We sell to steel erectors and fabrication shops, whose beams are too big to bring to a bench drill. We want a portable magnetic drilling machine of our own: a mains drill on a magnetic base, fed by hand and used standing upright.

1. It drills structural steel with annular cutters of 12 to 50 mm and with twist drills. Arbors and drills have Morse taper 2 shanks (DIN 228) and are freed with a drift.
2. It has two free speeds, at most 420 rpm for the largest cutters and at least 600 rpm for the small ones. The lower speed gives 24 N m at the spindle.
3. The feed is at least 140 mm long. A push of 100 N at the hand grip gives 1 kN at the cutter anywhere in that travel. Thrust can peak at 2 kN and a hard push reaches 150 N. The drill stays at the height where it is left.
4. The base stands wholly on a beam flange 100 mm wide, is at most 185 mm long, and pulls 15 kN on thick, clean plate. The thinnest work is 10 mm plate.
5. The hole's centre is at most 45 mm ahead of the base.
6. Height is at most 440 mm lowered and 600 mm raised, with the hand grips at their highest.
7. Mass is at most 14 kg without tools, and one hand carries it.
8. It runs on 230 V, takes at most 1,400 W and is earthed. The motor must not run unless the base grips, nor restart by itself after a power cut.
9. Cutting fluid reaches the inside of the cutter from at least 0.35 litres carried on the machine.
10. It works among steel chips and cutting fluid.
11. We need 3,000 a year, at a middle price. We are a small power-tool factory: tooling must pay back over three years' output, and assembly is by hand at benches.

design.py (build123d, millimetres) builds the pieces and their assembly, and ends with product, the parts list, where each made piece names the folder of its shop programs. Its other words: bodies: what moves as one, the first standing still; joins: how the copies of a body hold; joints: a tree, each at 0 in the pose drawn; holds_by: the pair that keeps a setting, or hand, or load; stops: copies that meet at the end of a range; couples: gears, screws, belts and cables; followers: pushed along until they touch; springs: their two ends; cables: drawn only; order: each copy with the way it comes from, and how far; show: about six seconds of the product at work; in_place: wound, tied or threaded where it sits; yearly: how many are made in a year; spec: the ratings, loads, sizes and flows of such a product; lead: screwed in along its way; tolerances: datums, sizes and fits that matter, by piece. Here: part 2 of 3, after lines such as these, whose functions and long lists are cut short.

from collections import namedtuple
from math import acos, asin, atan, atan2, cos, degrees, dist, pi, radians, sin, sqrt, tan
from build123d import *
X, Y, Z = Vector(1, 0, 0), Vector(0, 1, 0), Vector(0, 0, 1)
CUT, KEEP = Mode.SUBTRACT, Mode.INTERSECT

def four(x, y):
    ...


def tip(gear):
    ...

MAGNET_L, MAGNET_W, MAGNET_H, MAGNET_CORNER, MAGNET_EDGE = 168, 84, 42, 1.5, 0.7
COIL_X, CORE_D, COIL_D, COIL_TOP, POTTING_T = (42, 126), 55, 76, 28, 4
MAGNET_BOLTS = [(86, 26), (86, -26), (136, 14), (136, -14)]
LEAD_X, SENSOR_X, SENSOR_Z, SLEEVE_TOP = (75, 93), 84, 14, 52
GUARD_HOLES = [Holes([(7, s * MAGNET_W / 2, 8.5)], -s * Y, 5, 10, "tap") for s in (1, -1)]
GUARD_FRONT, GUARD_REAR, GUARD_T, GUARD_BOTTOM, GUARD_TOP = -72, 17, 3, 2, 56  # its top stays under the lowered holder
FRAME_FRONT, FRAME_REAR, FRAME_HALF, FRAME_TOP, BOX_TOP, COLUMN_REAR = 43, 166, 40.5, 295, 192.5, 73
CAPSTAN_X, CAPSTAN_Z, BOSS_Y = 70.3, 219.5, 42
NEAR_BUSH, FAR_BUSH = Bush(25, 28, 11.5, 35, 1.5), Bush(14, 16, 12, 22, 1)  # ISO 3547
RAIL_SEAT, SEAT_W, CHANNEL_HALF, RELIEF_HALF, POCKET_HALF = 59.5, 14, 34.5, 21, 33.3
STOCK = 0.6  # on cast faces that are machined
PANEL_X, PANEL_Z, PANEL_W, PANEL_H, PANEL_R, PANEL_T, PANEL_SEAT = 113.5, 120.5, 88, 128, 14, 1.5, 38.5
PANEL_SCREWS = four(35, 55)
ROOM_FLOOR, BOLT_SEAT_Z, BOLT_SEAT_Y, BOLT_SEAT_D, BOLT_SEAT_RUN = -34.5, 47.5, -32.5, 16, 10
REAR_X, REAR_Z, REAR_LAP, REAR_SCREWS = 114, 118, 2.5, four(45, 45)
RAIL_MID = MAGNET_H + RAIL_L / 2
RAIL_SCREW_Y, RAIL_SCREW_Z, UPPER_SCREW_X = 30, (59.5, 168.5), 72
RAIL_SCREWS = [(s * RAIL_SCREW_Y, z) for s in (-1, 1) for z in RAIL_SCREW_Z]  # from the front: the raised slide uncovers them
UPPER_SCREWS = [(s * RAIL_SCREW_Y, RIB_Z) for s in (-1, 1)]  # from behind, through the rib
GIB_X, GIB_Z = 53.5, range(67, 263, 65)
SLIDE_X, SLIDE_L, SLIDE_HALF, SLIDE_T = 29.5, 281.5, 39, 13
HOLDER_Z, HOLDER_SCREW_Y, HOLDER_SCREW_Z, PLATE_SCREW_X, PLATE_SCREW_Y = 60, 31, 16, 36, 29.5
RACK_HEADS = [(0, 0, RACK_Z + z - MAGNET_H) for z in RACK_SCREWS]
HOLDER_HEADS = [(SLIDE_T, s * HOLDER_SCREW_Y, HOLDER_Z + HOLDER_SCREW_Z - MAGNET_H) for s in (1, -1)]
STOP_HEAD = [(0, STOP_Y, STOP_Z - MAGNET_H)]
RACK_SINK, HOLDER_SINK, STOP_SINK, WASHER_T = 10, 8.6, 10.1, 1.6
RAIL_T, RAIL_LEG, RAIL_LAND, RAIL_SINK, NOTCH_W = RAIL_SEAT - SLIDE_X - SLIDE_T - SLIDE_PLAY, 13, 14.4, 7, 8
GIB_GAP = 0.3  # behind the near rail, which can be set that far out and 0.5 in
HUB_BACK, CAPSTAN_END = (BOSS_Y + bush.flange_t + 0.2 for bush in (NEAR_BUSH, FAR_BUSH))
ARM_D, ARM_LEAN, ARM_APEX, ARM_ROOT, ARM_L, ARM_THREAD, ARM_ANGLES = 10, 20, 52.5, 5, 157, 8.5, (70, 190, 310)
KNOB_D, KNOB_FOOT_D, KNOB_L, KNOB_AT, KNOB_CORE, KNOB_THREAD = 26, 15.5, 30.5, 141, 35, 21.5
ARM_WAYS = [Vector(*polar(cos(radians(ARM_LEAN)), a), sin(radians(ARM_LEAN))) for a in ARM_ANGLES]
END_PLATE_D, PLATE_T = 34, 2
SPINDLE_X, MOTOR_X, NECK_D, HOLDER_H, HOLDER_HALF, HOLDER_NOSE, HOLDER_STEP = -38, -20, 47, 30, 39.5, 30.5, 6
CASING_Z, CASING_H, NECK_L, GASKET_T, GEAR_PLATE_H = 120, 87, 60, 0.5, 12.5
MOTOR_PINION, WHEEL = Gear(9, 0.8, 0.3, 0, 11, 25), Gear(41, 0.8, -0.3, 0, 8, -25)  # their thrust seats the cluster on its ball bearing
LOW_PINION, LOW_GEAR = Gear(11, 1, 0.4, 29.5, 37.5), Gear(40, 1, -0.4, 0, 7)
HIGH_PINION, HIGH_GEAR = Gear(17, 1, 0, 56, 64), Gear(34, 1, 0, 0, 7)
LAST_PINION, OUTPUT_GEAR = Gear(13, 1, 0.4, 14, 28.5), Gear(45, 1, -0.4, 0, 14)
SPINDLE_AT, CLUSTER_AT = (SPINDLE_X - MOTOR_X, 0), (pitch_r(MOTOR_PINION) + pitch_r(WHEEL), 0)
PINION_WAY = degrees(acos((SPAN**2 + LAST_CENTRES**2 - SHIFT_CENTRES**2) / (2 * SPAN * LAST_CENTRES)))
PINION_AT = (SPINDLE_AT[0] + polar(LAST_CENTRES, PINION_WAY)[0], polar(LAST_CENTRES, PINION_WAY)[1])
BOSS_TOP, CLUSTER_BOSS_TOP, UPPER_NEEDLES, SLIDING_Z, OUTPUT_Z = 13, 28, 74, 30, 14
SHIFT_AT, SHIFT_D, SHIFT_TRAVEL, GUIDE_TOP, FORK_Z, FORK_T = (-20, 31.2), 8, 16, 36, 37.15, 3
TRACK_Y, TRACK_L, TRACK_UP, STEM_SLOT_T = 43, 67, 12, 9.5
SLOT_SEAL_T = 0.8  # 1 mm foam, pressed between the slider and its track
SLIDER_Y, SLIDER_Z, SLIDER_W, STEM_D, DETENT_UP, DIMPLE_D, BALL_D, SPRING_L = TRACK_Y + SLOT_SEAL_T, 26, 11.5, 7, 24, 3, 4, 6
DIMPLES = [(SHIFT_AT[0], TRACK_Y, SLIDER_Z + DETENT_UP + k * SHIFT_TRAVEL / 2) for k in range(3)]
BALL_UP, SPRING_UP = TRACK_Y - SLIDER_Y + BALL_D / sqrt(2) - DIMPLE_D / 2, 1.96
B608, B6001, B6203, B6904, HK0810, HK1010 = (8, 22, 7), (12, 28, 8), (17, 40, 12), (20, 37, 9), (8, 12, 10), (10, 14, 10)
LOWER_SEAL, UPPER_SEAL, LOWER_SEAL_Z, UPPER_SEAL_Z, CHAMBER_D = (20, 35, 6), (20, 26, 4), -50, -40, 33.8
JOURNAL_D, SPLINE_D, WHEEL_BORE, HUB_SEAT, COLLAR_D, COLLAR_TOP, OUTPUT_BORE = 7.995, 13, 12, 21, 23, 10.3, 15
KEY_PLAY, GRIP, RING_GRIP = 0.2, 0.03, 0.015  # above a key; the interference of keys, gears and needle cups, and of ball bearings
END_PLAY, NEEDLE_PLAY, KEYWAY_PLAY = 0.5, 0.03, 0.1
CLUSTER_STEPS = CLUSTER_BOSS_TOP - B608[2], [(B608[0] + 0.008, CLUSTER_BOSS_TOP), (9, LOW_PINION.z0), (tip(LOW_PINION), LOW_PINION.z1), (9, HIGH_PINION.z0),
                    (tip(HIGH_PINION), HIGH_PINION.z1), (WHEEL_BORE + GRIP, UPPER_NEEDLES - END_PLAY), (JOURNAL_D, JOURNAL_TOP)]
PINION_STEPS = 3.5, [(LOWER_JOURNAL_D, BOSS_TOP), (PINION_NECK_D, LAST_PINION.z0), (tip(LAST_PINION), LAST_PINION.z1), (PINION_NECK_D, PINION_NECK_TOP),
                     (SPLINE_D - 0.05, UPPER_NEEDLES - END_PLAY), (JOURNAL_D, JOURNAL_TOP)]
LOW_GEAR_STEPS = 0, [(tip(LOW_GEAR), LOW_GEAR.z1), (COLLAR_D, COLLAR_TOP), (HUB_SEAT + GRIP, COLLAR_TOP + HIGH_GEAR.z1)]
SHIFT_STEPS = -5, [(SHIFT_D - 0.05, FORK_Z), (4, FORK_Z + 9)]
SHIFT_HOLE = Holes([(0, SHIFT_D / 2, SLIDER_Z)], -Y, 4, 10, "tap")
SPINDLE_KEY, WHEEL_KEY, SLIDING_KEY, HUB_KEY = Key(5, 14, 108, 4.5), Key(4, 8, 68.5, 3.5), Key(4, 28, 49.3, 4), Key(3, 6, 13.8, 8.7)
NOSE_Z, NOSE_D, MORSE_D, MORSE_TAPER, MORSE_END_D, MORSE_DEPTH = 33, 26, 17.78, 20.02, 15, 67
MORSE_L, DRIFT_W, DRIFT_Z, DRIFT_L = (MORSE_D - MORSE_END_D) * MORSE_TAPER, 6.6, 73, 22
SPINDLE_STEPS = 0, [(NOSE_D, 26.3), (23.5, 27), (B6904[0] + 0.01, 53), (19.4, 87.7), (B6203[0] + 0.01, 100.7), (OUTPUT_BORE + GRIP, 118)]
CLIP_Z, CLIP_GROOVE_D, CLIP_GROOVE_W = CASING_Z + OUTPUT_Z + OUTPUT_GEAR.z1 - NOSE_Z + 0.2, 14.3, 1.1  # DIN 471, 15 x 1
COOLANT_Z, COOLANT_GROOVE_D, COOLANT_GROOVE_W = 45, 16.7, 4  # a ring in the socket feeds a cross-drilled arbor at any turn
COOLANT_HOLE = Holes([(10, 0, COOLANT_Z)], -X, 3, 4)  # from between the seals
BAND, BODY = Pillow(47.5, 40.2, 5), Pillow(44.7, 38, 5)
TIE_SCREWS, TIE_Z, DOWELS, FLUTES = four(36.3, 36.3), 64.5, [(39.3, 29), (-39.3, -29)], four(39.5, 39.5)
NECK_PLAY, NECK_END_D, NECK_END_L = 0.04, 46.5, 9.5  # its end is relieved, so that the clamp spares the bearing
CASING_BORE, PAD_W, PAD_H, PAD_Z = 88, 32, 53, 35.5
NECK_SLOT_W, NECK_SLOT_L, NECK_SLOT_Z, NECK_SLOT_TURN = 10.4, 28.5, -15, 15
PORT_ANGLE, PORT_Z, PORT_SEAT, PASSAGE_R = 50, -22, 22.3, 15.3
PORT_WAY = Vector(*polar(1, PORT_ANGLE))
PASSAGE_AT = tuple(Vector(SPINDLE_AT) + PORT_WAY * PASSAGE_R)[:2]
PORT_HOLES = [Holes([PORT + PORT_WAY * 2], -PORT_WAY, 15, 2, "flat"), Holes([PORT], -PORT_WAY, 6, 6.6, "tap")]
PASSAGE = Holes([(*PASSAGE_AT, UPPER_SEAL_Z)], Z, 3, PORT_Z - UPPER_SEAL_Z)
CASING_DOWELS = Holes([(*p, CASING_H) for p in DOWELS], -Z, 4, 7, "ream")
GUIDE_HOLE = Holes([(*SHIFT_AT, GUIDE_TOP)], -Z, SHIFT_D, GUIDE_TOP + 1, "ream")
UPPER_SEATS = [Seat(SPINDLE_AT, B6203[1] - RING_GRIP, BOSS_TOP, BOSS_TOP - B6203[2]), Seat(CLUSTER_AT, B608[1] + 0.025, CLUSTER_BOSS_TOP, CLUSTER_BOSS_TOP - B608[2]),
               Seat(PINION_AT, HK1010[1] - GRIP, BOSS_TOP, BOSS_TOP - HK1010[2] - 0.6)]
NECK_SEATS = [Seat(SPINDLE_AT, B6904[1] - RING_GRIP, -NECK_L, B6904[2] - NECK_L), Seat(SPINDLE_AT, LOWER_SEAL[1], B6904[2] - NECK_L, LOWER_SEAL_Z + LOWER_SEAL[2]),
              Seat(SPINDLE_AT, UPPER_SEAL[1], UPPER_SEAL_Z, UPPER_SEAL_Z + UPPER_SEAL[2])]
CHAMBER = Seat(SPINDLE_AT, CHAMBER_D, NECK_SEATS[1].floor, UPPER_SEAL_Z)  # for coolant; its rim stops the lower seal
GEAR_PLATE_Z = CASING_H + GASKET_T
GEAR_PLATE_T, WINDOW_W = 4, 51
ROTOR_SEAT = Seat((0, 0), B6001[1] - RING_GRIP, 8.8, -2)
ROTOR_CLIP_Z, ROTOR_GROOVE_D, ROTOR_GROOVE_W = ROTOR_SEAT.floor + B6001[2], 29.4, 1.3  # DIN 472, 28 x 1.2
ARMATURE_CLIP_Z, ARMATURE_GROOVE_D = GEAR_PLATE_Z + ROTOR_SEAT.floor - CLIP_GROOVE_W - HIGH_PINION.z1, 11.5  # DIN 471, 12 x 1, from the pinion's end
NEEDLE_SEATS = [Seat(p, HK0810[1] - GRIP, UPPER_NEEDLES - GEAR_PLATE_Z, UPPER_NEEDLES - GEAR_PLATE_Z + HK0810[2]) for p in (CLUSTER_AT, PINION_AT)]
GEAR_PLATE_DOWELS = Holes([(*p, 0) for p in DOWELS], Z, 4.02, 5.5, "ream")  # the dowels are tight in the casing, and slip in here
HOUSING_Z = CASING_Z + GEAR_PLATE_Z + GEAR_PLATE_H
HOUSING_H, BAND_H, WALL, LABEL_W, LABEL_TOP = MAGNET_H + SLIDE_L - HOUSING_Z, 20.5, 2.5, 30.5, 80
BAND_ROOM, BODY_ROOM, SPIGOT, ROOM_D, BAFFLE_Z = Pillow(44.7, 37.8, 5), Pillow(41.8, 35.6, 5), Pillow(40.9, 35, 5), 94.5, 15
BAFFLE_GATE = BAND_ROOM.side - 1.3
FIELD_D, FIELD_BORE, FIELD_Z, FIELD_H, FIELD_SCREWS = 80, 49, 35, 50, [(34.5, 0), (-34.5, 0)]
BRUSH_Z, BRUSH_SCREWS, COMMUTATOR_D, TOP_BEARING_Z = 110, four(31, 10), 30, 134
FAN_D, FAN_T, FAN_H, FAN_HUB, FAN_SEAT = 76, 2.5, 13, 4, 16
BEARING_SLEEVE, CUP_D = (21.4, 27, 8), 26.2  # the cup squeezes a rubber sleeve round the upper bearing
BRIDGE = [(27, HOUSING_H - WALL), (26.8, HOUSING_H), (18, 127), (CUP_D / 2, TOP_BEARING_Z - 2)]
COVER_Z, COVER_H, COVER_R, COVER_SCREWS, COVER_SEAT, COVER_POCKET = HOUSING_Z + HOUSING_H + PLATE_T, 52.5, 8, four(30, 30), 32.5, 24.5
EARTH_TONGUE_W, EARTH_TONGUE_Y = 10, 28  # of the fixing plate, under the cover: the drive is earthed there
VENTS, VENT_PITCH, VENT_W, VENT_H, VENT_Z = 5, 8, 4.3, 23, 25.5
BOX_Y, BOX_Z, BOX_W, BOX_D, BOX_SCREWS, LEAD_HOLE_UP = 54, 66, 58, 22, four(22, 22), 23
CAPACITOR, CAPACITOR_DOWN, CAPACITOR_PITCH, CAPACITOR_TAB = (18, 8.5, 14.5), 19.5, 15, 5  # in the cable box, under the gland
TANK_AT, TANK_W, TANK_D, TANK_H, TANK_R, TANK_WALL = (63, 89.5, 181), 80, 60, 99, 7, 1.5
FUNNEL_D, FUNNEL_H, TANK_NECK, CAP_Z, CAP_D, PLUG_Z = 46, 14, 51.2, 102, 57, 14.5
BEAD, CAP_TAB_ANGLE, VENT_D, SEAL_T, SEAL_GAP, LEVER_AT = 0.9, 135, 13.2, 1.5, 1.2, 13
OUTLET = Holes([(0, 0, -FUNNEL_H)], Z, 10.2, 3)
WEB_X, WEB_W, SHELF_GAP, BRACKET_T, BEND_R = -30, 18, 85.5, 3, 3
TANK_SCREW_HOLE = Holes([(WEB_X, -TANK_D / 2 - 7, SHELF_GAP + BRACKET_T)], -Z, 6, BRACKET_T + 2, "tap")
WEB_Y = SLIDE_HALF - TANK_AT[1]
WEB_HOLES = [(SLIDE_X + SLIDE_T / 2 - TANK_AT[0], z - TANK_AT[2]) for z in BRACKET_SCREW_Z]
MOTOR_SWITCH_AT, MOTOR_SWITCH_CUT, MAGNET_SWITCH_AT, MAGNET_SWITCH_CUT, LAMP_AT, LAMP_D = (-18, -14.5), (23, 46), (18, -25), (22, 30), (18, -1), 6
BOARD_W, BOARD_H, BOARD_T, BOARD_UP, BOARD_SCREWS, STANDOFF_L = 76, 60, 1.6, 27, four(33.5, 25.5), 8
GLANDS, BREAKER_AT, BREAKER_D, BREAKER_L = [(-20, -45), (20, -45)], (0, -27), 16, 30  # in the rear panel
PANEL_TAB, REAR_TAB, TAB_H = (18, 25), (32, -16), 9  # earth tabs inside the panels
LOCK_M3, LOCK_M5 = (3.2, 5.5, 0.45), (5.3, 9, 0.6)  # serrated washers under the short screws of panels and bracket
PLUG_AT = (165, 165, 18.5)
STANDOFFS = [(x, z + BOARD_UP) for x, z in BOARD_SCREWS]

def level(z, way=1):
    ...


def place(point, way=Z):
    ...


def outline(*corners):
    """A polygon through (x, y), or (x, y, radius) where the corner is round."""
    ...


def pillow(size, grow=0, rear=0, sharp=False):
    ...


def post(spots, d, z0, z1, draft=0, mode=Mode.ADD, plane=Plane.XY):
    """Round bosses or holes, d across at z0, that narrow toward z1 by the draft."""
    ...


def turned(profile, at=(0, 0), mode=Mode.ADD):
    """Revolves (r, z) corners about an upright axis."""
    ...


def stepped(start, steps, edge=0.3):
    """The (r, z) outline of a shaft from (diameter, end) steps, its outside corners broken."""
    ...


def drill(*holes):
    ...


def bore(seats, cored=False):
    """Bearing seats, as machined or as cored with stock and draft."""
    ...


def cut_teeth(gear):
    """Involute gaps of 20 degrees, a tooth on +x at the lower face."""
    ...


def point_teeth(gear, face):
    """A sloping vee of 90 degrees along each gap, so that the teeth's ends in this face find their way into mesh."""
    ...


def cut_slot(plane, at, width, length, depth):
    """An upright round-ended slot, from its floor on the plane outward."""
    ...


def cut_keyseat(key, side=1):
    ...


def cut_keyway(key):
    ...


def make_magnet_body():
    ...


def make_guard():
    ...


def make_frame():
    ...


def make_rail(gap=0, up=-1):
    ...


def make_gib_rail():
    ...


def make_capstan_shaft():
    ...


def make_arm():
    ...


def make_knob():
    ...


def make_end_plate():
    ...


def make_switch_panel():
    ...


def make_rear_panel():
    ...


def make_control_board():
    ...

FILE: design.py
def casing_casting():
    top = CASING_H + STOCK
    with BuildPart() as casing:
        loft([level(z) * pillow(BAND, grow, rear) for z, grow, rear in [(0, -0.9, 4), (TIE_Z, -0.23, 0.4), (top, 0, 0)]])
        fillet(casing.edges().group_by(Axis.Z)[0], 2)
        post(FLUTES, 26.4, 0, TIE_Z, 1.1, CUT)
        fillet([e for e in casing.edges(Select.LAST) if e.bounding_box().size.Z > TIE_Z / 2], 1.5)
        with BuildSketch():  # the slider's track is cored
            with Locations((SHIFT_AT[0], TRACK_Y + 5.3)):
                Rectangle(SLIDER_W + 0.4, 10)
        extrude(amount=50, taper=0.8, mode=CUT)
        for way in -X, -Y:  # the raised pads in front and on the near side
            with BuildPart() as pad:
                with BuildSketch(Plane(way * 44 + Z * PAD_Z, x_dir=Z.cross(way), z_dir=way)):
                    RectangleRounded(PAD_W + 1.5, PAD_H + 1.5, 5)
                extrude(amount=6, taper=14)
                extrude(pillow(BAND, 1.6), CASING_H, mode=KEEP)
                fillet(pad.faces().sort_by(Axis((0, 0, 0), way))[-1].edges(), 1)
        post([SPINDLE_AT], NECK_D + 2.2, 0, -NECK_L - STOCK, 0.7)
        with BuildPart(mode=CUT):
            for z, x, r, flute in (4, -1.7, 40.9, 15.9), (top, 0, CASING_BORE / 2, 14.1):
                with BuildSketch(level(z)):
                    with Locations((x, 0)):
                        Circle(r)
                    with Locations(FLUTES):
                        Circle(flute, mode=CUT)
            loft(ruled=True)
            web = tuple(Vector(PINION_AT) * 0.6 + Vector(CLUSTER_AT) * 0.4)[:2]  # ties the two shafts' bosses
            for at, d in (SPINDLE_AT, 47), (PINION_AT, 20), (web, 10):
                post([at], d, 4, BOSS_TOP, 4, CUT)
            post([CLUSTER_AT], 29, 4, CLUSTER_BOSS_TOP, 1.5, CUT)  # carries the cluster's bearing close under its low pinion
            with BuildSketch(level(4)):
                with Locations((-40, 0)):
                    Rectangle(12, 23)
                with Locations((SHIFT_AT[0] + 0.5, 24.5)):
                    Rectangle(11, 8)
            extrude(amount=5, taper=4, mode=CUT)
            with BuildSketch(level(4)):
                with Locations((SHIFT_AT[0] - 2.5, SHIFT_AT[1] + 4.3)):
                    SlotCenterToCenter(10, 14.4, rotation=120)
            extrude(amount=GUIDE_TOP - 4, taper=1.8, mode=CUT)
        bore([*UPPER_SEATS, *NECK_SEATS, CHAMBER], cored=True)
        with BuildPart(mode=CUT):  # the neck is cored, but for a rib round the coolant passage
            post([SPINDLE_AT], 37, 2, UPPER_SEAL_Z + 5.5, 1.7)
            post([tuple(Vector(SPINDLE_AT) + PORT_WAY * 16.2)[:2]], 9.2, UPPER_SEAL_Z + 5.5, PORT_Z + 8, 1.8, CUT)
        post([SPINDLE_AT], 23, UPPER_SEAL_Z + 5.5, UPPER_SEAL_Z, 4, CUT)
        post([PASSAGE_AT], PASSAGE.d - 0.3, UPPER_SEAL_Z - STOCK, UPPER_SEAL_Z + 4, 4, CUT)
        post([CLUSTER_AT], 19.5, UPPER_SEATS[1].floor + 1, 3.5, 2.5, CUT)
        post(TIE_SCREWS, 6, top, TIE_Z, 1.5, CUT)
        post([SHIFT_AT], SHIFT_D - 0.6, GUIDE_TOP, 6, 1.5, CUT)
    return casing.part


def make_gearbox_casing():
    side = Plane((0, TRACK_Y, 0), x_dir=-X, z_dir=Y)
    with BuildPart() as casing:
        add(casing_casting())
        split(bisect_by=level(CASING_H, -1))
        split(bisect_by=level(-NECK_L))
        with BuildPart(mode=CUT):
            post([SPINDLE_AT], NECK_D + 4, 0, -NECK_L)
            post([SPINDLE_AT], NECK_D - NECK_PLAY, 0, NECK_END_L - NECK_L, mode=CUT)
            post([SPINDLE_AT], NECK_END_D, 0, -NECK_L, mode=CUT)
        bore([*UPPER_SEATS, *NECK_SEATS, CHAMBER])
        cut_slot(Plane(Pos(SPINDLE_AT) * Rot(0, 0, NECK_SLOT_TURN) * Plane.XZ.offset(-30).location), (0, NECK_SLOT_Z), NECK_SLOT_W, NECK_SLOT_L, 60)
        cut_slot(side, (-SHIFT_AT[0], SLIDER_Z + TRACK_UP), SLIDER_W + 1, TRACK_L, 6)  # the slider's track
        cut_slot(side.offset(-STEM_SLOT_T), (-SHIFT_AT[0], SLIDER_Z + SHIFT_TRAVEL / 2), STEM_D + 0.4, STEM_D + SHIFT_TRAVEL, 10)
        add([place(at, -Y) * Solid.make_cone(DIMPLE_D / 2, 0, DIMPLE_D / 2) for at in DIMPLES], mode=CUT)
        drill(CASING_DOWELS, GUIDE_HOLE, PASSAGE, *PORT_HOLES)
    return casing.part


def gear_plate_casting():
    with BuildPart() as plate:
        with BuildSketch(level(-STOCK)):
            add(pillow(BAND, 0.15))
        extrude(amount=GEAR_PLATE_H + STOCK, taper=1.4)
        post([(0, 0)], ROOM_D - 0.15, GEAR_PLATE_H, GEAR_PLATE_H + 2.5, 2)  # centres the motor housing
        with BuildPart(mode=CUT):  # the fan's room and its four outlets
            post([(0, 0)], ROOM_D - 4.5, GEAR_PLATE_H + 2.5, GEAR_PLATE_H, 5)
            post([(0, 0)], 81, GEAR_PLATE_H, GEAR_PLATE_T, 3.5)
            for plane in Plane.XZ, Plane.YZ:
                extrude(plane * outline((-WINDOW_W / 2 - 1, 20), (0.6 - WINDOW_W / 2, GEAR_PLATE_T, 2), (WINDOW_W / 2 - 0.6, GEAR_PLATE_T, 2), (WINDOW_W / 2 + 1, 20)), 50, both=True)
        post([(0, 0)], 37, GEAR_PLATE_T, ROTOR_SEAT.mouth, 6)
        post([(0, 0)], 34, -STOCK, ROTOR_SEAT.floor - 3, 6)
        post([s.at for s in NEEDLE_SEATS], 19.5, -STOCK, NEEDLE_SEATS[0].mouth, 2.5)
        bore([ROTOR_SEAT] + NEEDLE_SEATS, cored=True)
        post([(0, 0)], 21, 0, ROTOR_SEAT.floor - 3, 5, CUT)
        post(TIE_SCREWS, 5.8, GEAR_PLATE_H, -STOCK, 2.2, CUT)
    return plate.part


def make_gear_plate():
    with BuildPart() as plate:
        add(gear_plate_casting())
        with BuildSketch():  # the gasket's face
            Rectangle(100, 100)
            Circle(CASING_BORE / 2 - 6, mode=CUT)
        extrude(amount=-1, mode=CUT)
        bore([ROTOR_SEAT] + NEEDLE_SEATS)
        post([(0, 0)], ROTOR_GROOVE_D, ROTOR_CLIP_Z, ROTOR_CLIP_Z + ROTOR_GROOVE_W, mode=CUT)
        drill(GEAR_PLATE_DOWELS)
    return plate.part


def make_gasket():
    with BuildPart() as gasket:
        with BuildSketch():
            add(pillow(BAND))
            Circle(CASING_BORE / 2 - 1.5, mode=CUT)
            with Locations(TIE_SCREWS):
                Circle(2.3, mode=CUT)
            with Locations(DOWELS):
                Circle(2.05, mode=CUT)
        extrude(amount=GASKET_T)
    return gasket.part

def make_spindle():
    with BuildPart() as spindle:
        turned(stepped(*SPINDLE_STEPS))
        turned([(0, 0), (MORSE_D / 2, 0), (MORSE_END_D / 2, MORSE_L), (MORSE_END_D / 2, MORSE_DEPTH), (0, MORSE_DEPTH + 2.7)], mode=CUT)
        post([(0, 0)], COOLANT_GROOVE_D, COOLANT_Z - COOLANT_GROOVE_W / 2, COOLANT_Z + COOLANT_GROOVE_W / 2, mode=CUT)
        add(Pos(0, 0, CLIP_Z) * make_ring(CLIP_GROOVE_D, 20, CLIP_GROOVE_W), mode=CUT)
        cut_slot(Plane.YZ.offset(-12), (0, DRIFT_Z), DRIFT_W, DRIFT_L, 24)
        cut_keyseat(SPINDLE_KEY)
        drill(COOLANT_HOLE)
    return spindle.part


def keyed_gear(gear, bore_d, key, steps=None):
    with BuildPart() as wheel:
        turned(stepped(*steps or (0, [(tip(gear), gear.z1)])))
        post([(0, 0)], bore_d, -1, 20, mode=CUT)
        cut_keyway(key)
        cut_teeth(gear)
    return wheel.part


def make_output_gear():
    return keyed_gear(OUTPUT_GEAR, OUTPUT_BORE, SPINDLE_KEY)


def make_cluster_wheel():
    return keyed_gear(WHEEL, WHEEL_BORE, WHEEL_KEY)


def make_high_gear():
    with BuildPart() as gear:
        add(keyed_gear(HIGH_GEAR, HUB_SEAT, HUB_KEY))
        point_teeth(HIGH_GEAR, level(HIGH_GEAR.z1))
    return gear.part


def make_low_gear():
    with BuildPart() as gear:
        add(keyed_gear(LOW_GEAR, SPLINE_D, SLIDING_KEY, LOW_GEAR_STEPS))
        cut_keyseat(HUB_KEY, -1)
        point_teeth(LOW_GEAR, level(LOW_GEAR.z0, -1))
    return gear.part


def make_cluster_shaft():
    with BuildPart() as shaft:
        turned(stepped(*CLUSTER_STEPS))
        cut_teeth(LOW_PINION)
        cut_teeth(HIGH_PINION)
        cut_keyseat(WHEEL_KEY)
    return shaft.part

def make_pinion_shaft():
    with BuildPart() as shaft:
        turned(stepped(*PINION_STEPS))
        cut_teeth(LAST_PINION)
        cut_keyseat(SLIDING_KEY)
    return shaft.part


def make_shift_shaft():
    with BuildPart() as shaft:  # M4 at its top
        turned(stepped(*SHIFT_STEPS, 0.5))
        drill(SHIFT_HOLE)
    return shaft.part


def make_shift_fork():
    reach, jaw, eye = dist(SHIFT_AT, PINION_AT), COLLAR_D / 2 + 0.3, 4.8
    with BuildPart() as fork:
        with BuildSketch():
            Circle(eye)
            add(outline((0, eye), (0, -eye), (8, -eye, 3), (17, -jaw - 3.7, 9), (reach, -jaw - 3.7, 1), (reach, jaw + 3.7, 1), (17, jaw + 3.7, 9), (8, eye, 3)))
            Circle(2.05, mode=CUT)
            with Locations((reach, 0)):
                Circle(jaw, mode=CUT)
        extrude(amount=FORK_T)
    return fork.part


def make_gear_slider():
    reach, shaft = SLIDER_Y - SHIFT_AT[1], SHIFT_STEPS[1][0][0]
    stem = reach - shaft / 2 + 1.2
    with BuildPart() as slider:
        with BuildSketch():
            with Locations((0, 4)):
                SlotOverall(49, SLIDER_W, rotation=90)
        extrude(amount=2.5, taper=2)
        with BuildSketch(level(2.5)):
            with Locations([(0, y) for y in (-15, -11.5, -8, 9, 12.5, 16)]):
                SlotOverall(8, 1.4)
        extrude(amount=1, taper=5)
        post([(0, 0)], 11.2, 2.5, 7, 2)
        post([(0, DETENT_UP)], 7.6, 2.5, SPRING_UP + SPRING_L + 1.6, 2)
        post([(0, 0)], STEM_D, 0, -stem, 0.5)
        post([(0, -reach)], shaft, -STEM_D, STEM_D, mode=CUT, plane=Plane.XZ)  # a saddle on the shift shaft keeps it from turning
        post([(0, 0)], 8.5, 7, 2.5, 2, CUT)
        post([(0, 0)], 4.5, -stem, 2.5, 0.5, CUT)
        post([(0, DETENT_UP)], BALL_D + 0.3, 0, SPRING_UP + SPRING_L, 0.5, CUT)
    return slider.part


def make_slot_seal():
    with BuildPart() as seal:  # covers the stem's slot wherever the slider stands
        with BuildSketch():
            with Locations((0, 4)):
                SlotOverall(49, SLIDER_W, rotation=90)
            Circle(STEM_D / 2 - 0.05, mode=CUT)  # grips the stem
            with Locations((0, DETENT_UP)):
                Circle(BALL_D / 2 + 0.5, mode=CUT)
        extrude(amount=-SLOT_SEAL_T)
    return seal.part


def make_detent_spring():
    return make_ring(2.8, 3.8, SPRING_L)


def box_room():
    with BuildSketch() as room:
        Rectangle(BOX_W - 2 * WALL, BOX_W - 2 * WALL)
        with Locations([(x * 1.2, y * 1.2) for x, y in BOX_SCREWS]):
            RectangleRounded(17, 17, 4, mode=CUT)
    return room.face()


def make_motor_housing():
    deck, cup, field_top = HOUSING_H - WALL, TOP_BEARING_Z + BEARING_SLEEVE[2], FIELD_Z + FIELD_H
    side = Plane((0, 0, BOX_Z), x_dir=X, z_dir=Y)
    with BuildPart() as housing:
        extrude(pillow(BAND, 0.1), BAND_H, taper=0.6)
        extrude(level(BAND_H) * pillow(BODY), HOUSING_H - BAND_H, taper=0.55)
        with BuildPart():  # raised fields for the labels
            extrude(level(BAND_H) * pillow(BODY, 0.7), LABEL_TOP - BAND_H, taper=0.55)
            with BuildSketch():
                Rectangle(100, LABEL_W)
                Rectangle(LABEL_W, 50, align=(Align.CENTER, Align.MAX))
            extrude(amount=LABEL_TOP, taper=0.5, mode=KEEP)
        with BuildPart():  # the cable box's seat
            with BuildSketch(side.offset(38)):
                RectangleRounded(BOX_W + 0.5, BOX_W + 0.5, 6.5)
            extrude(amount=BOX_Y - 38, taper=1)
            with BuildSketch(side.offset(BOX_Y).reverse()):
                add(box_room())
            extrude(amount=BOX_Y - 38, taper=1, mode=CUT)
        extrude(level(HOUSING_H) * pillow(SPIGOT), 4, taper=1)
        extrude(level(HOUSING_H + 4, -1) * pillow(SPIGOT, -2), 4, taper=2, mode=CUT)
        with BuildSketch(level(HOUSING_H + 4, -1)):  # a gap for the fixing plate's tongue
            with Locations((0, -SPIGOT.side)):
                Rectangle(EARTH_TONGUE_W + 1, 8)
        extrude(amount=4, taper=1, mode=CUT)
        post(COVER_SCREWS, 9, HOUSING_H, HOUSING_H + PLATE_T - 0.2, 1)
        post(BRUSH_SCREWS, 6.6, HOUSING_H, BRUSH_Z, 1)
        with BuildPart():  # four struts carry the upper bearing's cup
            with BuildSketch(level(HOUSING_H)):
                Rectangle(76, 3.8, rotation=45)
                Rectangle(76, 3.8, rotation=-45)
            extrude(amount=cup - HOUSING_H, taper=0.6)
            turned([(0, HOUSING_H), (37, HOUSING_H), (15, cup), (0, cup)], mode=KEEP)
        post([(0, 0)], CUP_D + 6, 127, cup + 3.5, 1)
        with BuildPart(mode=CUT):
            extrude(pillow(BAND_ROOM), BAFFLE_Z + 2, taper=0.6)
            extrude(level(BAFFLE_Z + 2) * pillow(BODY_ROOM), deck - BAFFLE_Z - 2, taper=0.55)
            post([(0, 0)], ROOM_D, 0, deck, 0.5, KEEP)
            with BuildSketch(level(deck, -1)):  # bosses, whose ends seat the field
                with PolarLocations(46, 4, 45):
                    SlotCenterToCenter(7.2, 8.6)
                with Locations(FIELD_SCREWS):
                    Circle(4.4)
                with PolarLocations(41, 2):
                    Rectangle(6, 1.8)
            extrude(amount=deck - field_top, taper=0.6, mode=CUT)
            with BuildSketch(level(field_top, -1)):  # ribs centre it
                with PolarLocations(FIELD_D / 2 + 4, 4, 45):
                    Rectangle(8, 2.4)
            extrude(amount=FIELD_H - 20, taper=0.5, mode=CUT)
            turned([(0, deck), *BRIDGE, (BRIDGE[-1][0], cup), (8, cup), (7.9, cup + 1), (0, cup + 1)])
        post(TIE_SCREWS, 3.6, 0, 17, 0.5, CUT)
        post(four(31.3, 39) + four(39, 31.3), 2.4, 0, 15, 1, CUT)
        post(FIELD_SCREWS, 3.5, field_top, deck, 0.5, CUT)
        post(COVER_SCREWS, 3.6, HOUSING_H + PLATE_T, field_top + 2.5, 0.5, CUT)
        post(four(34.1, 34.1), 2.8, HOUSING_H + 4, field_top, 0.5, CUT)
        post(BRUSH_SCREWS, 2.4, BRUSH_Z, deck, 0.5, CUT)
        post(BOX_SCREWS, 3.5, BOX_Y, 42, 0.5, CUT, side)
        post([(0, -LEAD_HOLE_UP)], 5, 46, 40, 1, CUT, side)
    return housing.part


def make_end_cover():
    def dome(grow):
        with BuildPart() as body:
            extrude(pillow(BODY, grow - 0.1, sharp=True), COVER_H + grow, taper=0.6)
            fillet(body.edges().group_by(Axis.Z)[-1], COVER_R + grow)
        return body.part

    def pockets(grow):
        with BuildSketch(level(COVER_H, -1)) as plan:
            with Locations(four(COVER_POCKET + 15, COVER_POCKET + 15)):
                RectangleRounded(30 + 2 * grow, 30 + 2 * grow, 6 + grow)
        extrude(plan.sketch, COVER_H - COVER_SEAT + grow, taper=1, mode=CUT)

    with BuildPart() as cover:
        add(dome(0))
        pockets(0)
        fillet([e for e in cover.edges(Select.LAST) if e.bounding_box().max.Z > COVER_SEAT + 1 and (e.geom_type != GeomType.LINE or e.length < 18)], 1)
        fillet([e for e in cover.edges() if abs(abs(e.center().X) - abs(e.center().Y)) < 0.1 and e.center().Z < COVER_SEAT - 1], BODY.r)
        with BuildPart():  # the raised band in front
            add(dome(0.6))
            with BuildSketch():
                with Locations((-45, 0)):
                    Rectangle(20, LABEL_W)
            extrude(amount=COVER_H - 1.8, taper=0.5, mode=KEEP)
        with BuildPart(mode=CUT):
            add(dome(-WALL))
            pockets(WALL)
            with BuildSketch(level(COVER_SEAT - WALL, -1)):
                with Locations(COVER_SCREWS):
                    Circle(4.4)
                with PolarLocations(50, 4, 45):
                    Rectangle(8, 2)
            extrude(amount=COVER_SEAT - WALL - 2.2, taper=0.6, mode=CUT)
            extrude(pillow(BODY, -WALL - 0.15), COVER_H, taper=0.55, mode=KEEP)
        post(COVER_SCREWS, 5.2, 0, COVER_SEAT, 0.5, CUT)
        with BuildSketch(Plane.XZ):
            with Locations((0, VENT_Z)), GridLocations(VENT_PITCH, 0, VENTS, 1):
                Rectangle(VENT_W, VENT_H)
        extrude(amount=50, both=True, mode=CUT)
    return cover.part


def make_air_baffle():
    with BuildPart() as baffle:
        extrude(level(BAFFLE_Z) * pillow(BAND_ROOM, -0.5), 2)
        post([(0, 0)], ROOM_D - 1, BAFFLE_Z, BAFFLE_Z + 2, mode=KEEP)
        post([(0, 0)], 54, BAFFLE_Z + 2, BAFFLE_Z, 2, CUT)
        with Locations((BAFFLE_GATE, 0, BAFFLE_Z)):  # a flat keeps the gate's vestige off the housing
            Box(2, 30, 2, align=(Align.MIN, Align.CENTER, Align.MIN), mode=CUT)
        with BuildSketch(level(BAFFLE_Z, -1)):
            with PolarLocations(42.5, 4, 45):
                RectangleRounded(2.2, 12, 0.8)
        extrude(amount=BAFFLE_Z, taper=0.7)
    return baffle.part


def make_fan():
    with BuildPart() as fan:  # the knurl that it is pressed on is drawn plain
        post([(0, 0)], FAN_D, -FAN_T, 0, 1)
        post([(0, 0)], FAN_SEAT + 5, 0, FAN_HUB, 1)
        with BuildSketch():
            with PolarLocations(28.5, 12):
                SlotOverall(17, 1.8, rotation=25)
        extrude(amount=FAN_H, taper=1)
        post([(0, 0)], FAN_SEAT - 0.09, -FAN_T, FAN_H, mode=CUT)
    return fan.part


def make_cable_box():
    with BuildPart() as box:
        with BuildSketch():
            RectangleRounded(BOX_W, BOX_W, 6.5)
        extrude(amount=BOX_D, taper=1)
        fillet(box.edges().group_by(Axis.Z)[-1], 2)
        with BuildSketch():
            add(box_room())
        extrude(amount=BOX_D - WALL, taper=1, mode=CUT)
        post(BOX_SCREWS, 5, 0, BOX_D, 0.6, CUT)
        post([(0, 0)], 16.3, BOX_D - WALL, BOX_D, 1, CUT)
    return box.part


# ---------------------------------------------------------------- Coolant

def tank_shape(wall=0):
    """The tank's outside, or with its wall the room inside."""
    r, neck = FUNNEL_D / 2 - 1.2 * wall, TANK_NECK / 2 - wall
    with BuildPart() as tank:
        with BuildSketch(Plane.XZ):
            with Locations((0, TANK_H / 2)):
                RectangleRounded(TANK_W - 2 * wall, TANK_H - 2 * wall, TANK_R + 1 - wall)
        extrude(amount=TANK_D / 2 - wall, taper=1)
        fillet(tank.edges().group_by(Axis.Y)[0], TANK_R - wall)
        mirror(about=Plane.XZ)
        turned([(0, wall - FUNNEL_H), (r - 8 + 0.5 * wall, wall - FUNNEL_H, 4 - wall), (r + 0.6 * wall, wall), (r + 0.6 * wall, 10), (0, 10)])
        turned([(0, TANK_H - 10), (neck + 0.8 * wall, TANK_H - 10), (neck + 0.8 * wall, TANK_H - 1.4 * wall - 0.1), (neck, TANK_H - 0.6 * wall), (neck, CAP_Z + 6),
                (neck + BEAD, CAP_Z + 6 + BEAD), (neck + BEAD, CAP_Z + 8), (neck, CAP_Z + 10), (neck, CAP_Z + 12.5), (0, CAP_Z + 12.5)])
    return tank.part


def make_tank():
    with BuildPart() as tank:
        add(tank_shape())
        add(tank_shape(TANK_WALL), mode=CUT)
        drill(OUTLET)
    return tank.part


def make_tank_cap():
    r, inner, lug = CAP_D / 2, TANK_NECK / 2 + BEAD + 0.3, TANK_NECK / 2 + 0.3
    with BuildPart() as cap:
        turned([(inner + 0.1, 0), (r, 0), (r - 0.2, PLUG_Z, 1.2), (26.2, PLUG_Z), (26.1, 18), (24.7, 18), (24.6, PLUG_Z), (VENT_D / 2, PLUG_Z), (VENT_D / 2 + 0.05, 12.5), (inner - 0.05, 12.5)])
        catch = Solid.revolve(Plane.XZ * outline((inner + 0.2, 2), (inner + 0.2, 7.35), (lug, 6.25), (lug, 5.4)), 20, Axis.Z)
        with PolarLocations(0, 3, CAP_TAB_ANGLE - 10):  # three lugs snap over the neck's bead and let go on their ramps
            add(catch)
        with BuildSketch():  # a thumb tab beside one of them
            add(outline((r - 1.2, -7), (r + 8, -7, 6), (r + 8, 7, 6), (r - 1.2, 7)), rotation=CAP_TAB_ANGLE)
        extrude(amount=2)
    return cap.part


def make_vent_plug():
    r = VENT_D / 2
    with BuildPart() as plug:  # a pinhole lets air follow the coolant
        turned([(5.45, -4.5), (r - 0.2, -4.5), (r + 0.4, -2.5), (r + 0.4, -2.05), (r - 0.05, -2.05), (r - 0.05, 0), (7.7, 0), (7.9, 11), (10, 11), (9.9, 13.6, 0.6), (3.3, 14.5), (3.2, 12.5),
                (0.5, 12.5), (0.55, 11.5), (5.3, 11.5)])
    return plug.part


def shelf(upper):
    """A shelf of the tank's bracket, from its bend outward."""
    start = WEB_Y + BRACKET_T + BEND_R
    with BuildSketch() as plan:
        if upper:
            RectangleRounded(TANK_W + 12, TANK_D + 12, TANK_R + 5)
        else:
            Circle(FUNNEL_D / 2 + 10)
        add(outline((WEB_X - WEB_W / 2, start), (WEB_X + WEB_W / 2, start), (WEB_X + WEB_W / 2, -35, 4), (0, -25), (0, 0), (-30, 0), (WEB_X - WEB_W / 2, -25)))
        if upper:
            RectangleRounded(TANK_W + 2, TANK_D + 2, TANK_R, mode=CUT)
        else:
            Circle(FUNNEL_D / 2, mode=CUT)
    return plan.face()


def make_tank_bracket():
    start, top = WEB_Y + BRACKET_T + BEND_R, SHELF_GAP + BRACKET_T
    with BuildPart() as bracket:
        with BuildSketch(Plane.YZ.offset(WEB_X)):
            with Locations((start, SHELF_GAP / 2)):
                RectangleRounded(2 * (start - WEB_Y) + 2, SHELF_GAP + 2 * BRACKET_T, BEND_R + BRACKET_T)
                RectangleRounded(2 * BEND_R + 2, SHELF_GAP, BEND_R, mode=CUT)
        extrude(amount=WEB_W / 2, both=True)
        add(bracket.part.translate(Y), mode=Mode.REPLACE)
        split(bisect_by=Plane.XZ.offset(-start))
        extrude(level(-BRACKET_T) * shelf(False), BRACKET_T, Z)
        extrude(level(top - BRACKET_T) * shelf(True), BRACKET_T, Z)
        post(WEB_HOLES, 5.5, -WEB_Y, -start, mode=CUT, plane=Plane.XZ)
        drill(TANK_SCREW_HOLE)
    return bracket.part


# ---------------------------------------------------------------- Bought parts

def make_ring(inside, outside, height):
    with BuildPart() as ring:
        post([(0, 0)], outside, 0, height)
        post([(0, 0)], inside, 0, height, mode=CUT)
    return ring.part


def make_race(size, inner):
    d, outside, width = size
    middle = d + 0.32 * (outside - d)
    return make_ring(d, middle, width) if inner else make_ring(middle + 0.4, outside, width)


def make_bush(size):
    r, flange, end = (size.outside + GRIP) / 2, size.flange_d / 2, size.flange_t - size.length
    with BuildPart() as bush:
        turned([(size.d / 2, end), (r, end), (r, 0), (flange, 0), (flange, size.flange_t), (size.d / 2, size.flange_t)])
    return bush.part


def make_thumb_screw():  # DIN 464, M6 x 8
    with BuildPart() as screw:
        turned(stepped(-8, [(6, 0), (12, 10), (24, 15)], 0.4))
    return screw.part


def make_screw(d, length, head="cap"):
    across, high = {"cap": (1.5 * d + 1, d), "button": (min(1.9 * d, 10.5), 0.55 * d), "pan": (2 * d - 0.4 * (d < 4), 0.78 * d), "tapping": (1.9 * d, 0.83 * d), "set": (d, 0)}[head]
    point = (0.1 * d, 0.8 * d) if head == "tapping" else (0.38 * d, 0.12 * d)
    crown = {"cap": [(across / 2, 0.9 * d), (0.45 * across, d)], "set": []}.get(head, [(across / 2, high * 0.85, high * 0.6), (0.24 * across, high)])
    with BuildPart() as screw:
        turned([(0, -length), (point[0], -length), (d / 2, point[1] - length), (d / 2, 0), *[(across / 2, 0)] * (high > 0), *crown, (0, high)])
        with BuildSketch(level(high)):
            if head in ("pan", "tapping"):
                Rectangle(d, 0.2 * d)
                Rectangle(0.2 * d, d)
            else:
                RegularPolygon({"cap": d - 1, "button": 0.63 * d, "set": d / 2}[head] / 2, 6, major_radius=False)
        extrude(amount=-0.45 * d, mode=CUT)
    return screw.part


def make_nut(d, flats, height):
    with BuildPart() as nut:
        with BuildSketch():
            RegularPolygon(flats / 2, 6, major_radius=False)
            Circle(d / 2, mode=CUT)
        extrude(amount=height)
    return nut.part


def make_key(key):
    with BuildPart() as part:
        with BuildSketch(Plane.YZ):
            SlotOverall(key.length, key.w, rotation=90)
        extrude(amount=key.w)
    return part.part


def make_circlip(inside, outside, thickness):
    with BuildPart() as clip:
        add(make_ring(inside, outside, thickness))
        Box(outside, 2, 4, align=(Align.MAX, Align.CENTER, Align.CENTER), mode=CUT)
    return clip.part


def make_rod(d, length):
    with BuildPart() as rod:
        turned(stepped(0, [(d, length)], 0.4))
    return rod.part


def make_ball():
    with BuildPart() as ball:
        Sphere(BALL_D / 2)
    return ball.part


def make_fitting(thread, thread_l, flats, hex_h, steps, passage):
    """A gland, connector or valve: its thread points to -z."""
    with BuildPart() as fitting:
        turned(stepped(-thread_l, [(thread, 0), *steps]))
        add(make_nut(passage, flats, hex_h))
        post([(0, 0)], passage, -thread_l, steps[-1][1], mode=CUT)
    return fitting.part


def valve_stem(play=0):
    with BuildPart() as stem:
        post([(0, LEVER_AT)], 4 + 2 * play, 3, 9.6, plane=Plane.YZ)
        post([(0, LEVER_AT)], 5.5 + 2 * play, 3 - play, 4.5 + play, plane=Plane.YZ)
    return stem.part


def make_valve():
    with BuildPart() as valve:
        add(make_fitting(10, 8, 16, 5, [(14, 22), (4.8, 33)], 3))
        post([(0, LEVER_AT)], 7, 5, 9.5, plane=Plane.YZ)
        add(valve_stem(0.05), mode=CUT)
    return valve.part


def make_valve_lever():
    with BuildPart() as lever:  # across the passage it is shut
        with BuildSketch(Plane.YZ.offset(9.6)):
            with Locations((-7.5, LEVER_AT)):
                SlotOverall(22, 7)
        extrude(amount=3)
        add(valve_stem())
    return lever.part

def make_field():
    with BuildPart() as field:
        with BuildSketch():
            Circle(FIELD_D / 2)
            Circle(FIELD_BORE / 2, mode=CUT)
            with Locations(FIELD_SCREWS):
                Circle(2.25, mode=CUT)
        extrude(amount=FIELD_H)
        with BuildSketch(level(-13)):
            Circle(36)
            Circle(26, mode=CUT)
            Rectangle(80, 26, mode=CUT)
        extrude(amount=FIELD_H + 26)
    return field.part


def make_armature():
    up = HOUSING_Z - CASING_Z - HIGH_PINION.z1
    with BuildPart() as armature:  # bearing and fan are each pressed up to a shoulder
        turned(stepped(0, [(tip(MOTOR_PINION), MOTOR_PINION.z1), (8.8, 17), (B6001[0] + 0.01, up - GEAR_PLATE_H + ROTOR_CLIP_Z), (FAN_SEAT, up + FAN_HUB), (FAN_SEAT + 4, up + 22),
                           (42, up + FIELD_Z), (FIELD_BORE - 1, up + FIELD_Z + FIELD_H), (42, up + 98), (14, up + 106), (COMMUTATOR_D, up + 126),
                           (11, up + TOP_BEARING_Z), (B608[0], up + TOP_BEARING_Z + B608[2])]))
        add(Pos(0, 0, ARMATURE_CLIP_Z) * make_ring(ARMATURE_GROOVE_D, 20, CLIP_GROOVE_W), mode=CUT)  # a circlip under the bearing takes the pinion's thrust
        cut_teeth(MOTOR_PINION)
    return armature.part


def make_brush_set():
    with BuildPart() as brush:
        with BuildSketch():
            with Locations((BRUSH_SCREWS[0][0], 0)):
                RectangleRounded(8, 28, 2)
            with Locations(BRUSH_SCREWS[::3]):
                Circle(1.6, mode=CUT)
        extrude(amount=1)
        add(Solid.make_box(20, 9, 13, Plane((17, -4.5, 0))))
        add(Solid.make_box(4, 6.3, 10, Plane((14, -3.15, 1.5))))
        post([(0, 0)], COMMUTATOR_D, 0, 13, mode=CUT)
    return brush.part


def make_capacitor():  # across the motor's supply; the field's two coils, one before each brush, act as its chokes
    with BuildPart() as capacitor:
        Box(*CAPACITOR, align=(Align.CENTER, Align.CENTER, Align.MIN))
        with Locations((0, 0, CAPACITOR[2])), GridLocations(CAPACITOR_PITCH, 0, 2, 1):
            Box(0.8, 2.8, CAPACITOR_TAB, align=(Align.CENTER, Align.CENTER, Align.MIN))
    return capacitor.part


def switch_body(cutout, bezel, depth):
    """A snap-in body with its bezel on z = 0, two barbs and four tabs."""
    w, h = cutout
    with BuildPart() as body:
        Box(*bezel, align=(Align.CENTER, Align.CENTER, Align.MIN))
        Box(w - 0.4, h - 0.4, depth, align=(Align.CENTER, Align.CENTER, Align.MAX))
        for s in 1, -1:
            extrude(Plane.YZ * outline((s * (h / 2 - 0.3), -PANEL_T), (s * (h / 2 + 0.7), -PANEL_T), (s * (h / 2 - 0.3), -8)), 4, both=True)
        with Locations([(x, y, -depth) for x, y in four(6, 9)]):
            Box(0.8, 6.3, 8, align=(Align.CENTER, Align.CENTER, Align.MAX))
    return body.part

def make_motor_switch():
    with BuildPart() as switch:
        add(switch_body(MOTOR_SWITCH_CUT, (29.5, 53, 7), 34))
        extrude(Plane.YZ * outline((-4.5, 7), (26.5, 7), (26.5, 16), (11, 16)), 29.5 / 2, both=True)
        with Locations((0, 7, 7)):
            Box(24.5, 34, 10, align=(Align.CENTER, Align.CENTER, Align.MIN), mode=CUT)
        with Locations((0, 0, 1)):
            Box(19.7, 38.2, 10, align=(Align.CENTER, Align.CENTER, Align.MIN), mode=CUT)
    return switch.part


def make_button(height):
    with BuildPart() as button:
        Box(19.5, 18.5, height, align=(Align.CENTER, Align.CENTER, Align.MIN))
    return button.part


def make_magnet_switch():
    with BuildPart() as switch:
        add(switch_body(MAGNET_SWITCH_CUT, (27, 33, 2), 22))
        Box(19.2, 26, 12, mode=CUT)
    return switch.part


def make_rocker():
    with BuildPart() as rocker:
        with BuildSketch(Plane.YZ):
            with BuildLine():
                Polyline((-12, 3), (-12, -2), (12, -2), (11.2, 7))
                ThreePointArc((11.2, 7), (0, 3.8), (-12, 3))
            make_face()
        extrude(amount=9.5, both=True)
    return rocker.part


def make_snap_in(hole, depth, *face):
    """A lamp or breaker for a round hole, from the (r, z) corners of its face."""
    r = hole / 2 - 0.15
    with BuildPart() as body:
        turned([(0, -depth), (r, -depth), (r, -5), (r + 0.65, -PANEL_T), (r, -PANEL_T), (r, 0), *face])
    return body.part


def make_earth_tab():
    with BuildPart() as blade:
        extrude(Plane.XZ * outline((-7, 0), (0.4, 0), (0.4, TAB_H), (-0.4, TAB_H), (-0.4, 0.8), (-7, 0.8)), 6.3 / 2, both=True)
    return blade.part


def make_plug():  # CEE 7/7, from its cord
    with BuildPart() as plug:
        turned([(0, 0), (6, 0), (8, 22), (PLUG_AT[2], 34), (PLUG_AT[2], 52), (0, 52)])
        post([(9.5, 0), (-9.5, 0)], 4.8, 52, 71)
        post([(0, 10)], 5.5, 52, 36, mode=CUT)  # the earth contact
    return plug.part


def meshed(turn, gear, mate, way):
    """The turn of a gear that meshes with one at this turn, and lies in this direction from it."""
    return way + 180 + 180 / mate.teeth - (turn - way) * gear.teeth / mate.teeth


if __name__ == "__main__":
    drive = Pos(MOTOR_X, 0, CASING_Z)
    gear_plate, housing, cover = drive * Pos(0, 0, GEAR_PLATE_Z), Pos(MOTOR_X, 0, HOUSING_Z), Pos(MOTOR_X, 0, COVER_Z)
    slide, holder, tank = Pos(SLIDE_X, 0, MAGNET_H), Pos(SPINDLE_X, 0, HOLDER_Z), Pos(TANK_AT)
    capstan = Pos(CAPSTAN_X, 0, CAPSTAN_Z) * Rot(90, 0, 0)
    panel = Pos(PANEL_X, -PANEL_SEAT, PANEL_Z) * Rot(90, 0, 0)
    rear = Pos(REAR_X, FRAME_HALF + PANEL_T, REAR_Z) * Rot(90, 0, 0)
    board = rear * Pos(0, BOARD_UP, STANDOFF_L)
    motor_switch, magnet_switch = (panel * Pos(*at, PANEL_T) for at in (MOTOR_SWITCH_AT, MAGNET_SWITCH_AT))
    box, flip = housing * Pos(0, BOX_Y, BOX_Z) * Rot(-90, 0, 0), Rot(180, 0, 0)
    outlet = tank * Pos(0, 0, -FUNNEL_H) * flip
    slider = drive * Pos(SHIFT_AT[0], SLIDER_Y, SLIDER_Z) * Rot(90, 180, 0)

    toward = lambda a, b: degrees(atan2(b[1] - a[1], b[0] - a[0]))
    turn = toward(PINION_AT, CLUSTER_AT)
    pinion, cluster = (drive * Pos(at) * Rot(0, 0, turn) for at in (PINION_AT, CLUSTER_AT))
    spindle_turn = meshed(turn, LAST_PINION, OUTPUT_GEAR, PINION_WAY + 180) % (360 / OUTPUT_GEAR.teeth)
    spindle = drive * Pos(SPINDLE_AT) * Rot(0, 0, spindle_turn)
    nose = spindle * Pos(0, 0, NOSE_Z - CASING_Z)
    rotor = drive * Pos(0, 0, HIGH_PINION.z1) * Rot(0, 0, meshed(turn, WHEEL, MOTOR_PINION, 180))
    sliding = pinion * Pos(0, 0, SLIDING_Z)
    in_seat = lambda key: Pos(key.seat, 0, key.z)
    on_seat = lambda seat: Pos(*seat.at, min(seat.mouth, seat.floor))

    m6x20, m4x16, m4x20, m6x16, m3x6_button = make_screw(6, 20), make_screw(4, 16), make_screw(4, 20), make_screw(6, 16), make_screw(3, 6, "button")
    m3x8, m3x6, m5x12, m5x6 = make_screw(3, 8, "button"), make_screw(3, 6, "pan"), make_screw(5, 12, "button"), make_screw(5, 6, "set")
    tie, cover_screw, field_screw, box_screw, brush_screw = (make_screw(d, n, "tapping") for d, n in [(4.2, 50), (4.2, 45), (4.2, 60), (4.2, 32), (2.9, 9.5)])
    washer, spring_washer, standoff, dowel = make_ring(6.4, 12, WASHER_T), make_ring(6.1, 9.9, WASHER_T), make_ring(3, 4.2, STANDOFF_L), make_rod(4, 12)
    coil, potting = make_ring(CORE_D + 0.2, COIL_D - 0.2, COIL_TOP - POTTING_T), make_ring(CORE_D, COIL_D, POTTING_T - 0.5)
    gland, gland_nut = make_fitting(16, 8, 19, 3.5, [(15.2, 5.5), (21.2, 22), (16, 25)], 9), make_nut(16, 24, 8)
    arm, knob, brush, needles = make_arm(), make_knob(), make_brush_set(), make_ring(JOURNAL_D + NEEDLE_PLAY, *HK0810[1:])
    inner_608, outer_608, earth_tab = make_race(B608, True), make_race(B608, False), make_earth_tab()
    glands = [rear * Pos(at) * flip for at in GLANDS] + [box * Pos(0, 0, BOX_D)]
    seats_608 = [drive * on_seat(UPPER_SEATS[1]), housing * Pos(0, 0, TOP_BEARING_Z)]
    magnet_bolts = [Pos(*p, BOLT_SEAT_Z + WASHER_T) for p in MAGNET_BOLTS]
    rack_screws = [slide * place(Vector(p) + X * RACK_SINK, -X) for p in RACK_HEADS]
    holder_screws = [slide * place(Vector(p) - X * HOLDER_SINK, X) for p in HOLDER_HEADS]
    plate_screws = [Pos(PLATE_SCREW_X, s * PLATE_SCREW_Y, COVER_Z) for s in (1, -1)]
    stop_screw, end_screw = slide * place(Vector(STOP_HEAD[0]) + X * STOP_SINK, -X), capstan * Pos(0, 0, -CAPSTAN_END - PLATE_T) * flip
    panel_screws, rear_screws = [panel * Pos(*p, PANEL_T) for p in PANEL_SCREWS], [rear * Pos(p) * flip for p in REAR_SCREWS]
    bracket_screws = [tank * place((x, WEB_Y + BRACKET_T, z), Y) for x, z in WEB_HOLES]
    on_washer, on_lock_m3, on_lock_m5 = (Pos(0, 0, t) for t in (WASHER_T, LOCK_M3[2], LOCK_M5[2]))

    assembly = Compound(children=[
        Pos() * make_magnet_body(),  # Magnet body-1
        *[Pos(x, 0, POTTING_T) * coil for x in COIL_X],  # Coil
        *[Pos(x, 0, 0.5) * potting for x in COIL_X],  # Potting
        Pos(SENSOR_X, 0, SENSOR_Z) * make_rod(4.8, SLEEVE_TOP - SENSOR_Z),  # Flux sensor-1
        *[Pos(x, 0, COIL_TOP) * make_ring(3.8, 4.9, SLEEVE_TOP - COIL_TOP) for x in LEAD_X],  # Lead sleeve
        Pos() * make_frame(),  # Frame-1
        *[Pos(*p, BOLT_SEAT_Z) * washer for p in MAGNET_BOLTS],  # Washer
        *[at * spring_washer for at in [*magnet_bolts, *rack_screws, *holder_screws, *plate_screws, stop_screw, end_screw]],  # Spring washer
        *[at * on_washer * m6x20 for at in magnet_bolts],  # Magnet bolt
        Pos() * make_guard(),  # Guard-1
        *[place(Vector(h.mouths[0]) - h.along * GUARD_T, -h.along) * m5x12 for h in GUARD_HOLES],  # Guard screw
        Pos(RAIL_SEAT, CHANNEL_HALF, RAIL_MID) * flip * make_rail(),  # Rail-1
        Pos(RAIL_SEAT, GIB_GAP - CHANNEL_HALF, RAIL_MID) * make_gib_rail(),  # Gib rail-1
        *[place((RAIL_SEAT - RAIL_T + RAIL_SINK, y, z), -X) * m4x16 for y, z in RAIL_SCREWS],  # Rail screw
        *[place((UPPER_SCREW_X, y, z), X) * m4x20 for y, z in UPPER_SCREWS],  # Upper rail screw
        *[place((GIB_X, GIB_GAP - CHANNEL_HALF - 6, z), -Y) * m5x6 for z in GIB_Z],  # Gib screw
        capstan * Pos(0, 0, BOSS_Y) * make_bush(NEAR_BUSH),  # Near bush-1
        capstan * Pos(0, 0, -BOSS_Y) * flip * make_bush(FAR_BUSH),  # Far bush-1
        capstan * make_capstan_shaft(),  # Capstan shaft-1
        capstan * Pos(0, 0, -CAPSTAN_END) * flip * make_end_plate(),  # End plate-1
        end_screw * on_washer * make_screw(6, 16, "button"),  # End screw-1
        *[capstan * place(Z * ARM_APEX + way * ARM_ROOT, way) * arm for way in ARM_WAYS],  # Arm
        *[capstan * place(Z * ARM_APEX + way * KNOB_AT, way) * knob for way in ARM_WAYS],  # Knob
        panel * make_switch_panel(),  # Switch panel-1
        panel * Pos(PANEL_TAB) * flip * earth_tab,  # Earth tab-1
        *[at * make_ring(*LOCK_M3) for at in panel_screws + rear_screws],  # Panel lock washer
        *[at * on_lock_m3 * m3x6_button for at in panel_screws],  # Panel screw
        motor_switch * make_motor_switch(),  # Motor switch-1
        motor_switch * Pos(0, 9.6, 4) * make_button(12),  # Start button-1
        motor_switch * Pos(0, -9.6, 4) * make_button(15),  # Stop button-1
        magnet_switch * make_magnet_switch(),  # Magnet switch-1
        magnet_switch * make_rocker(),  # Rocker-1
        panel * Pos(*LAMP_AT, PANEL_T) * make_snap_in(LAMP_D, 14, (3.4, 0), (3.4, 2, 1.5), (0, 2)),  # Lamp-1
        rear * make_rear_panel(),  # Rear panel-1
        rear * Pos(*REAR_TAB, PANEL_T) * earth_tab,  # Earth tab-2
        rear * Pos(BREAKER_AT) * flip * make_snap_in(BREAKER_D, BREAKER_L, (9.5, 0), (9.5, 2), (3.5, 2), (3.5, 7), (0, 7)),  # Breaker-1
        *[at * on_lock_m3 * m3x8 for at in rear_screws],  # Rear screw
        *[rear * Pos(p) * standoff for p in STANDOFFS],  # Standoff
        board * make_control_board(),  # Control board-1
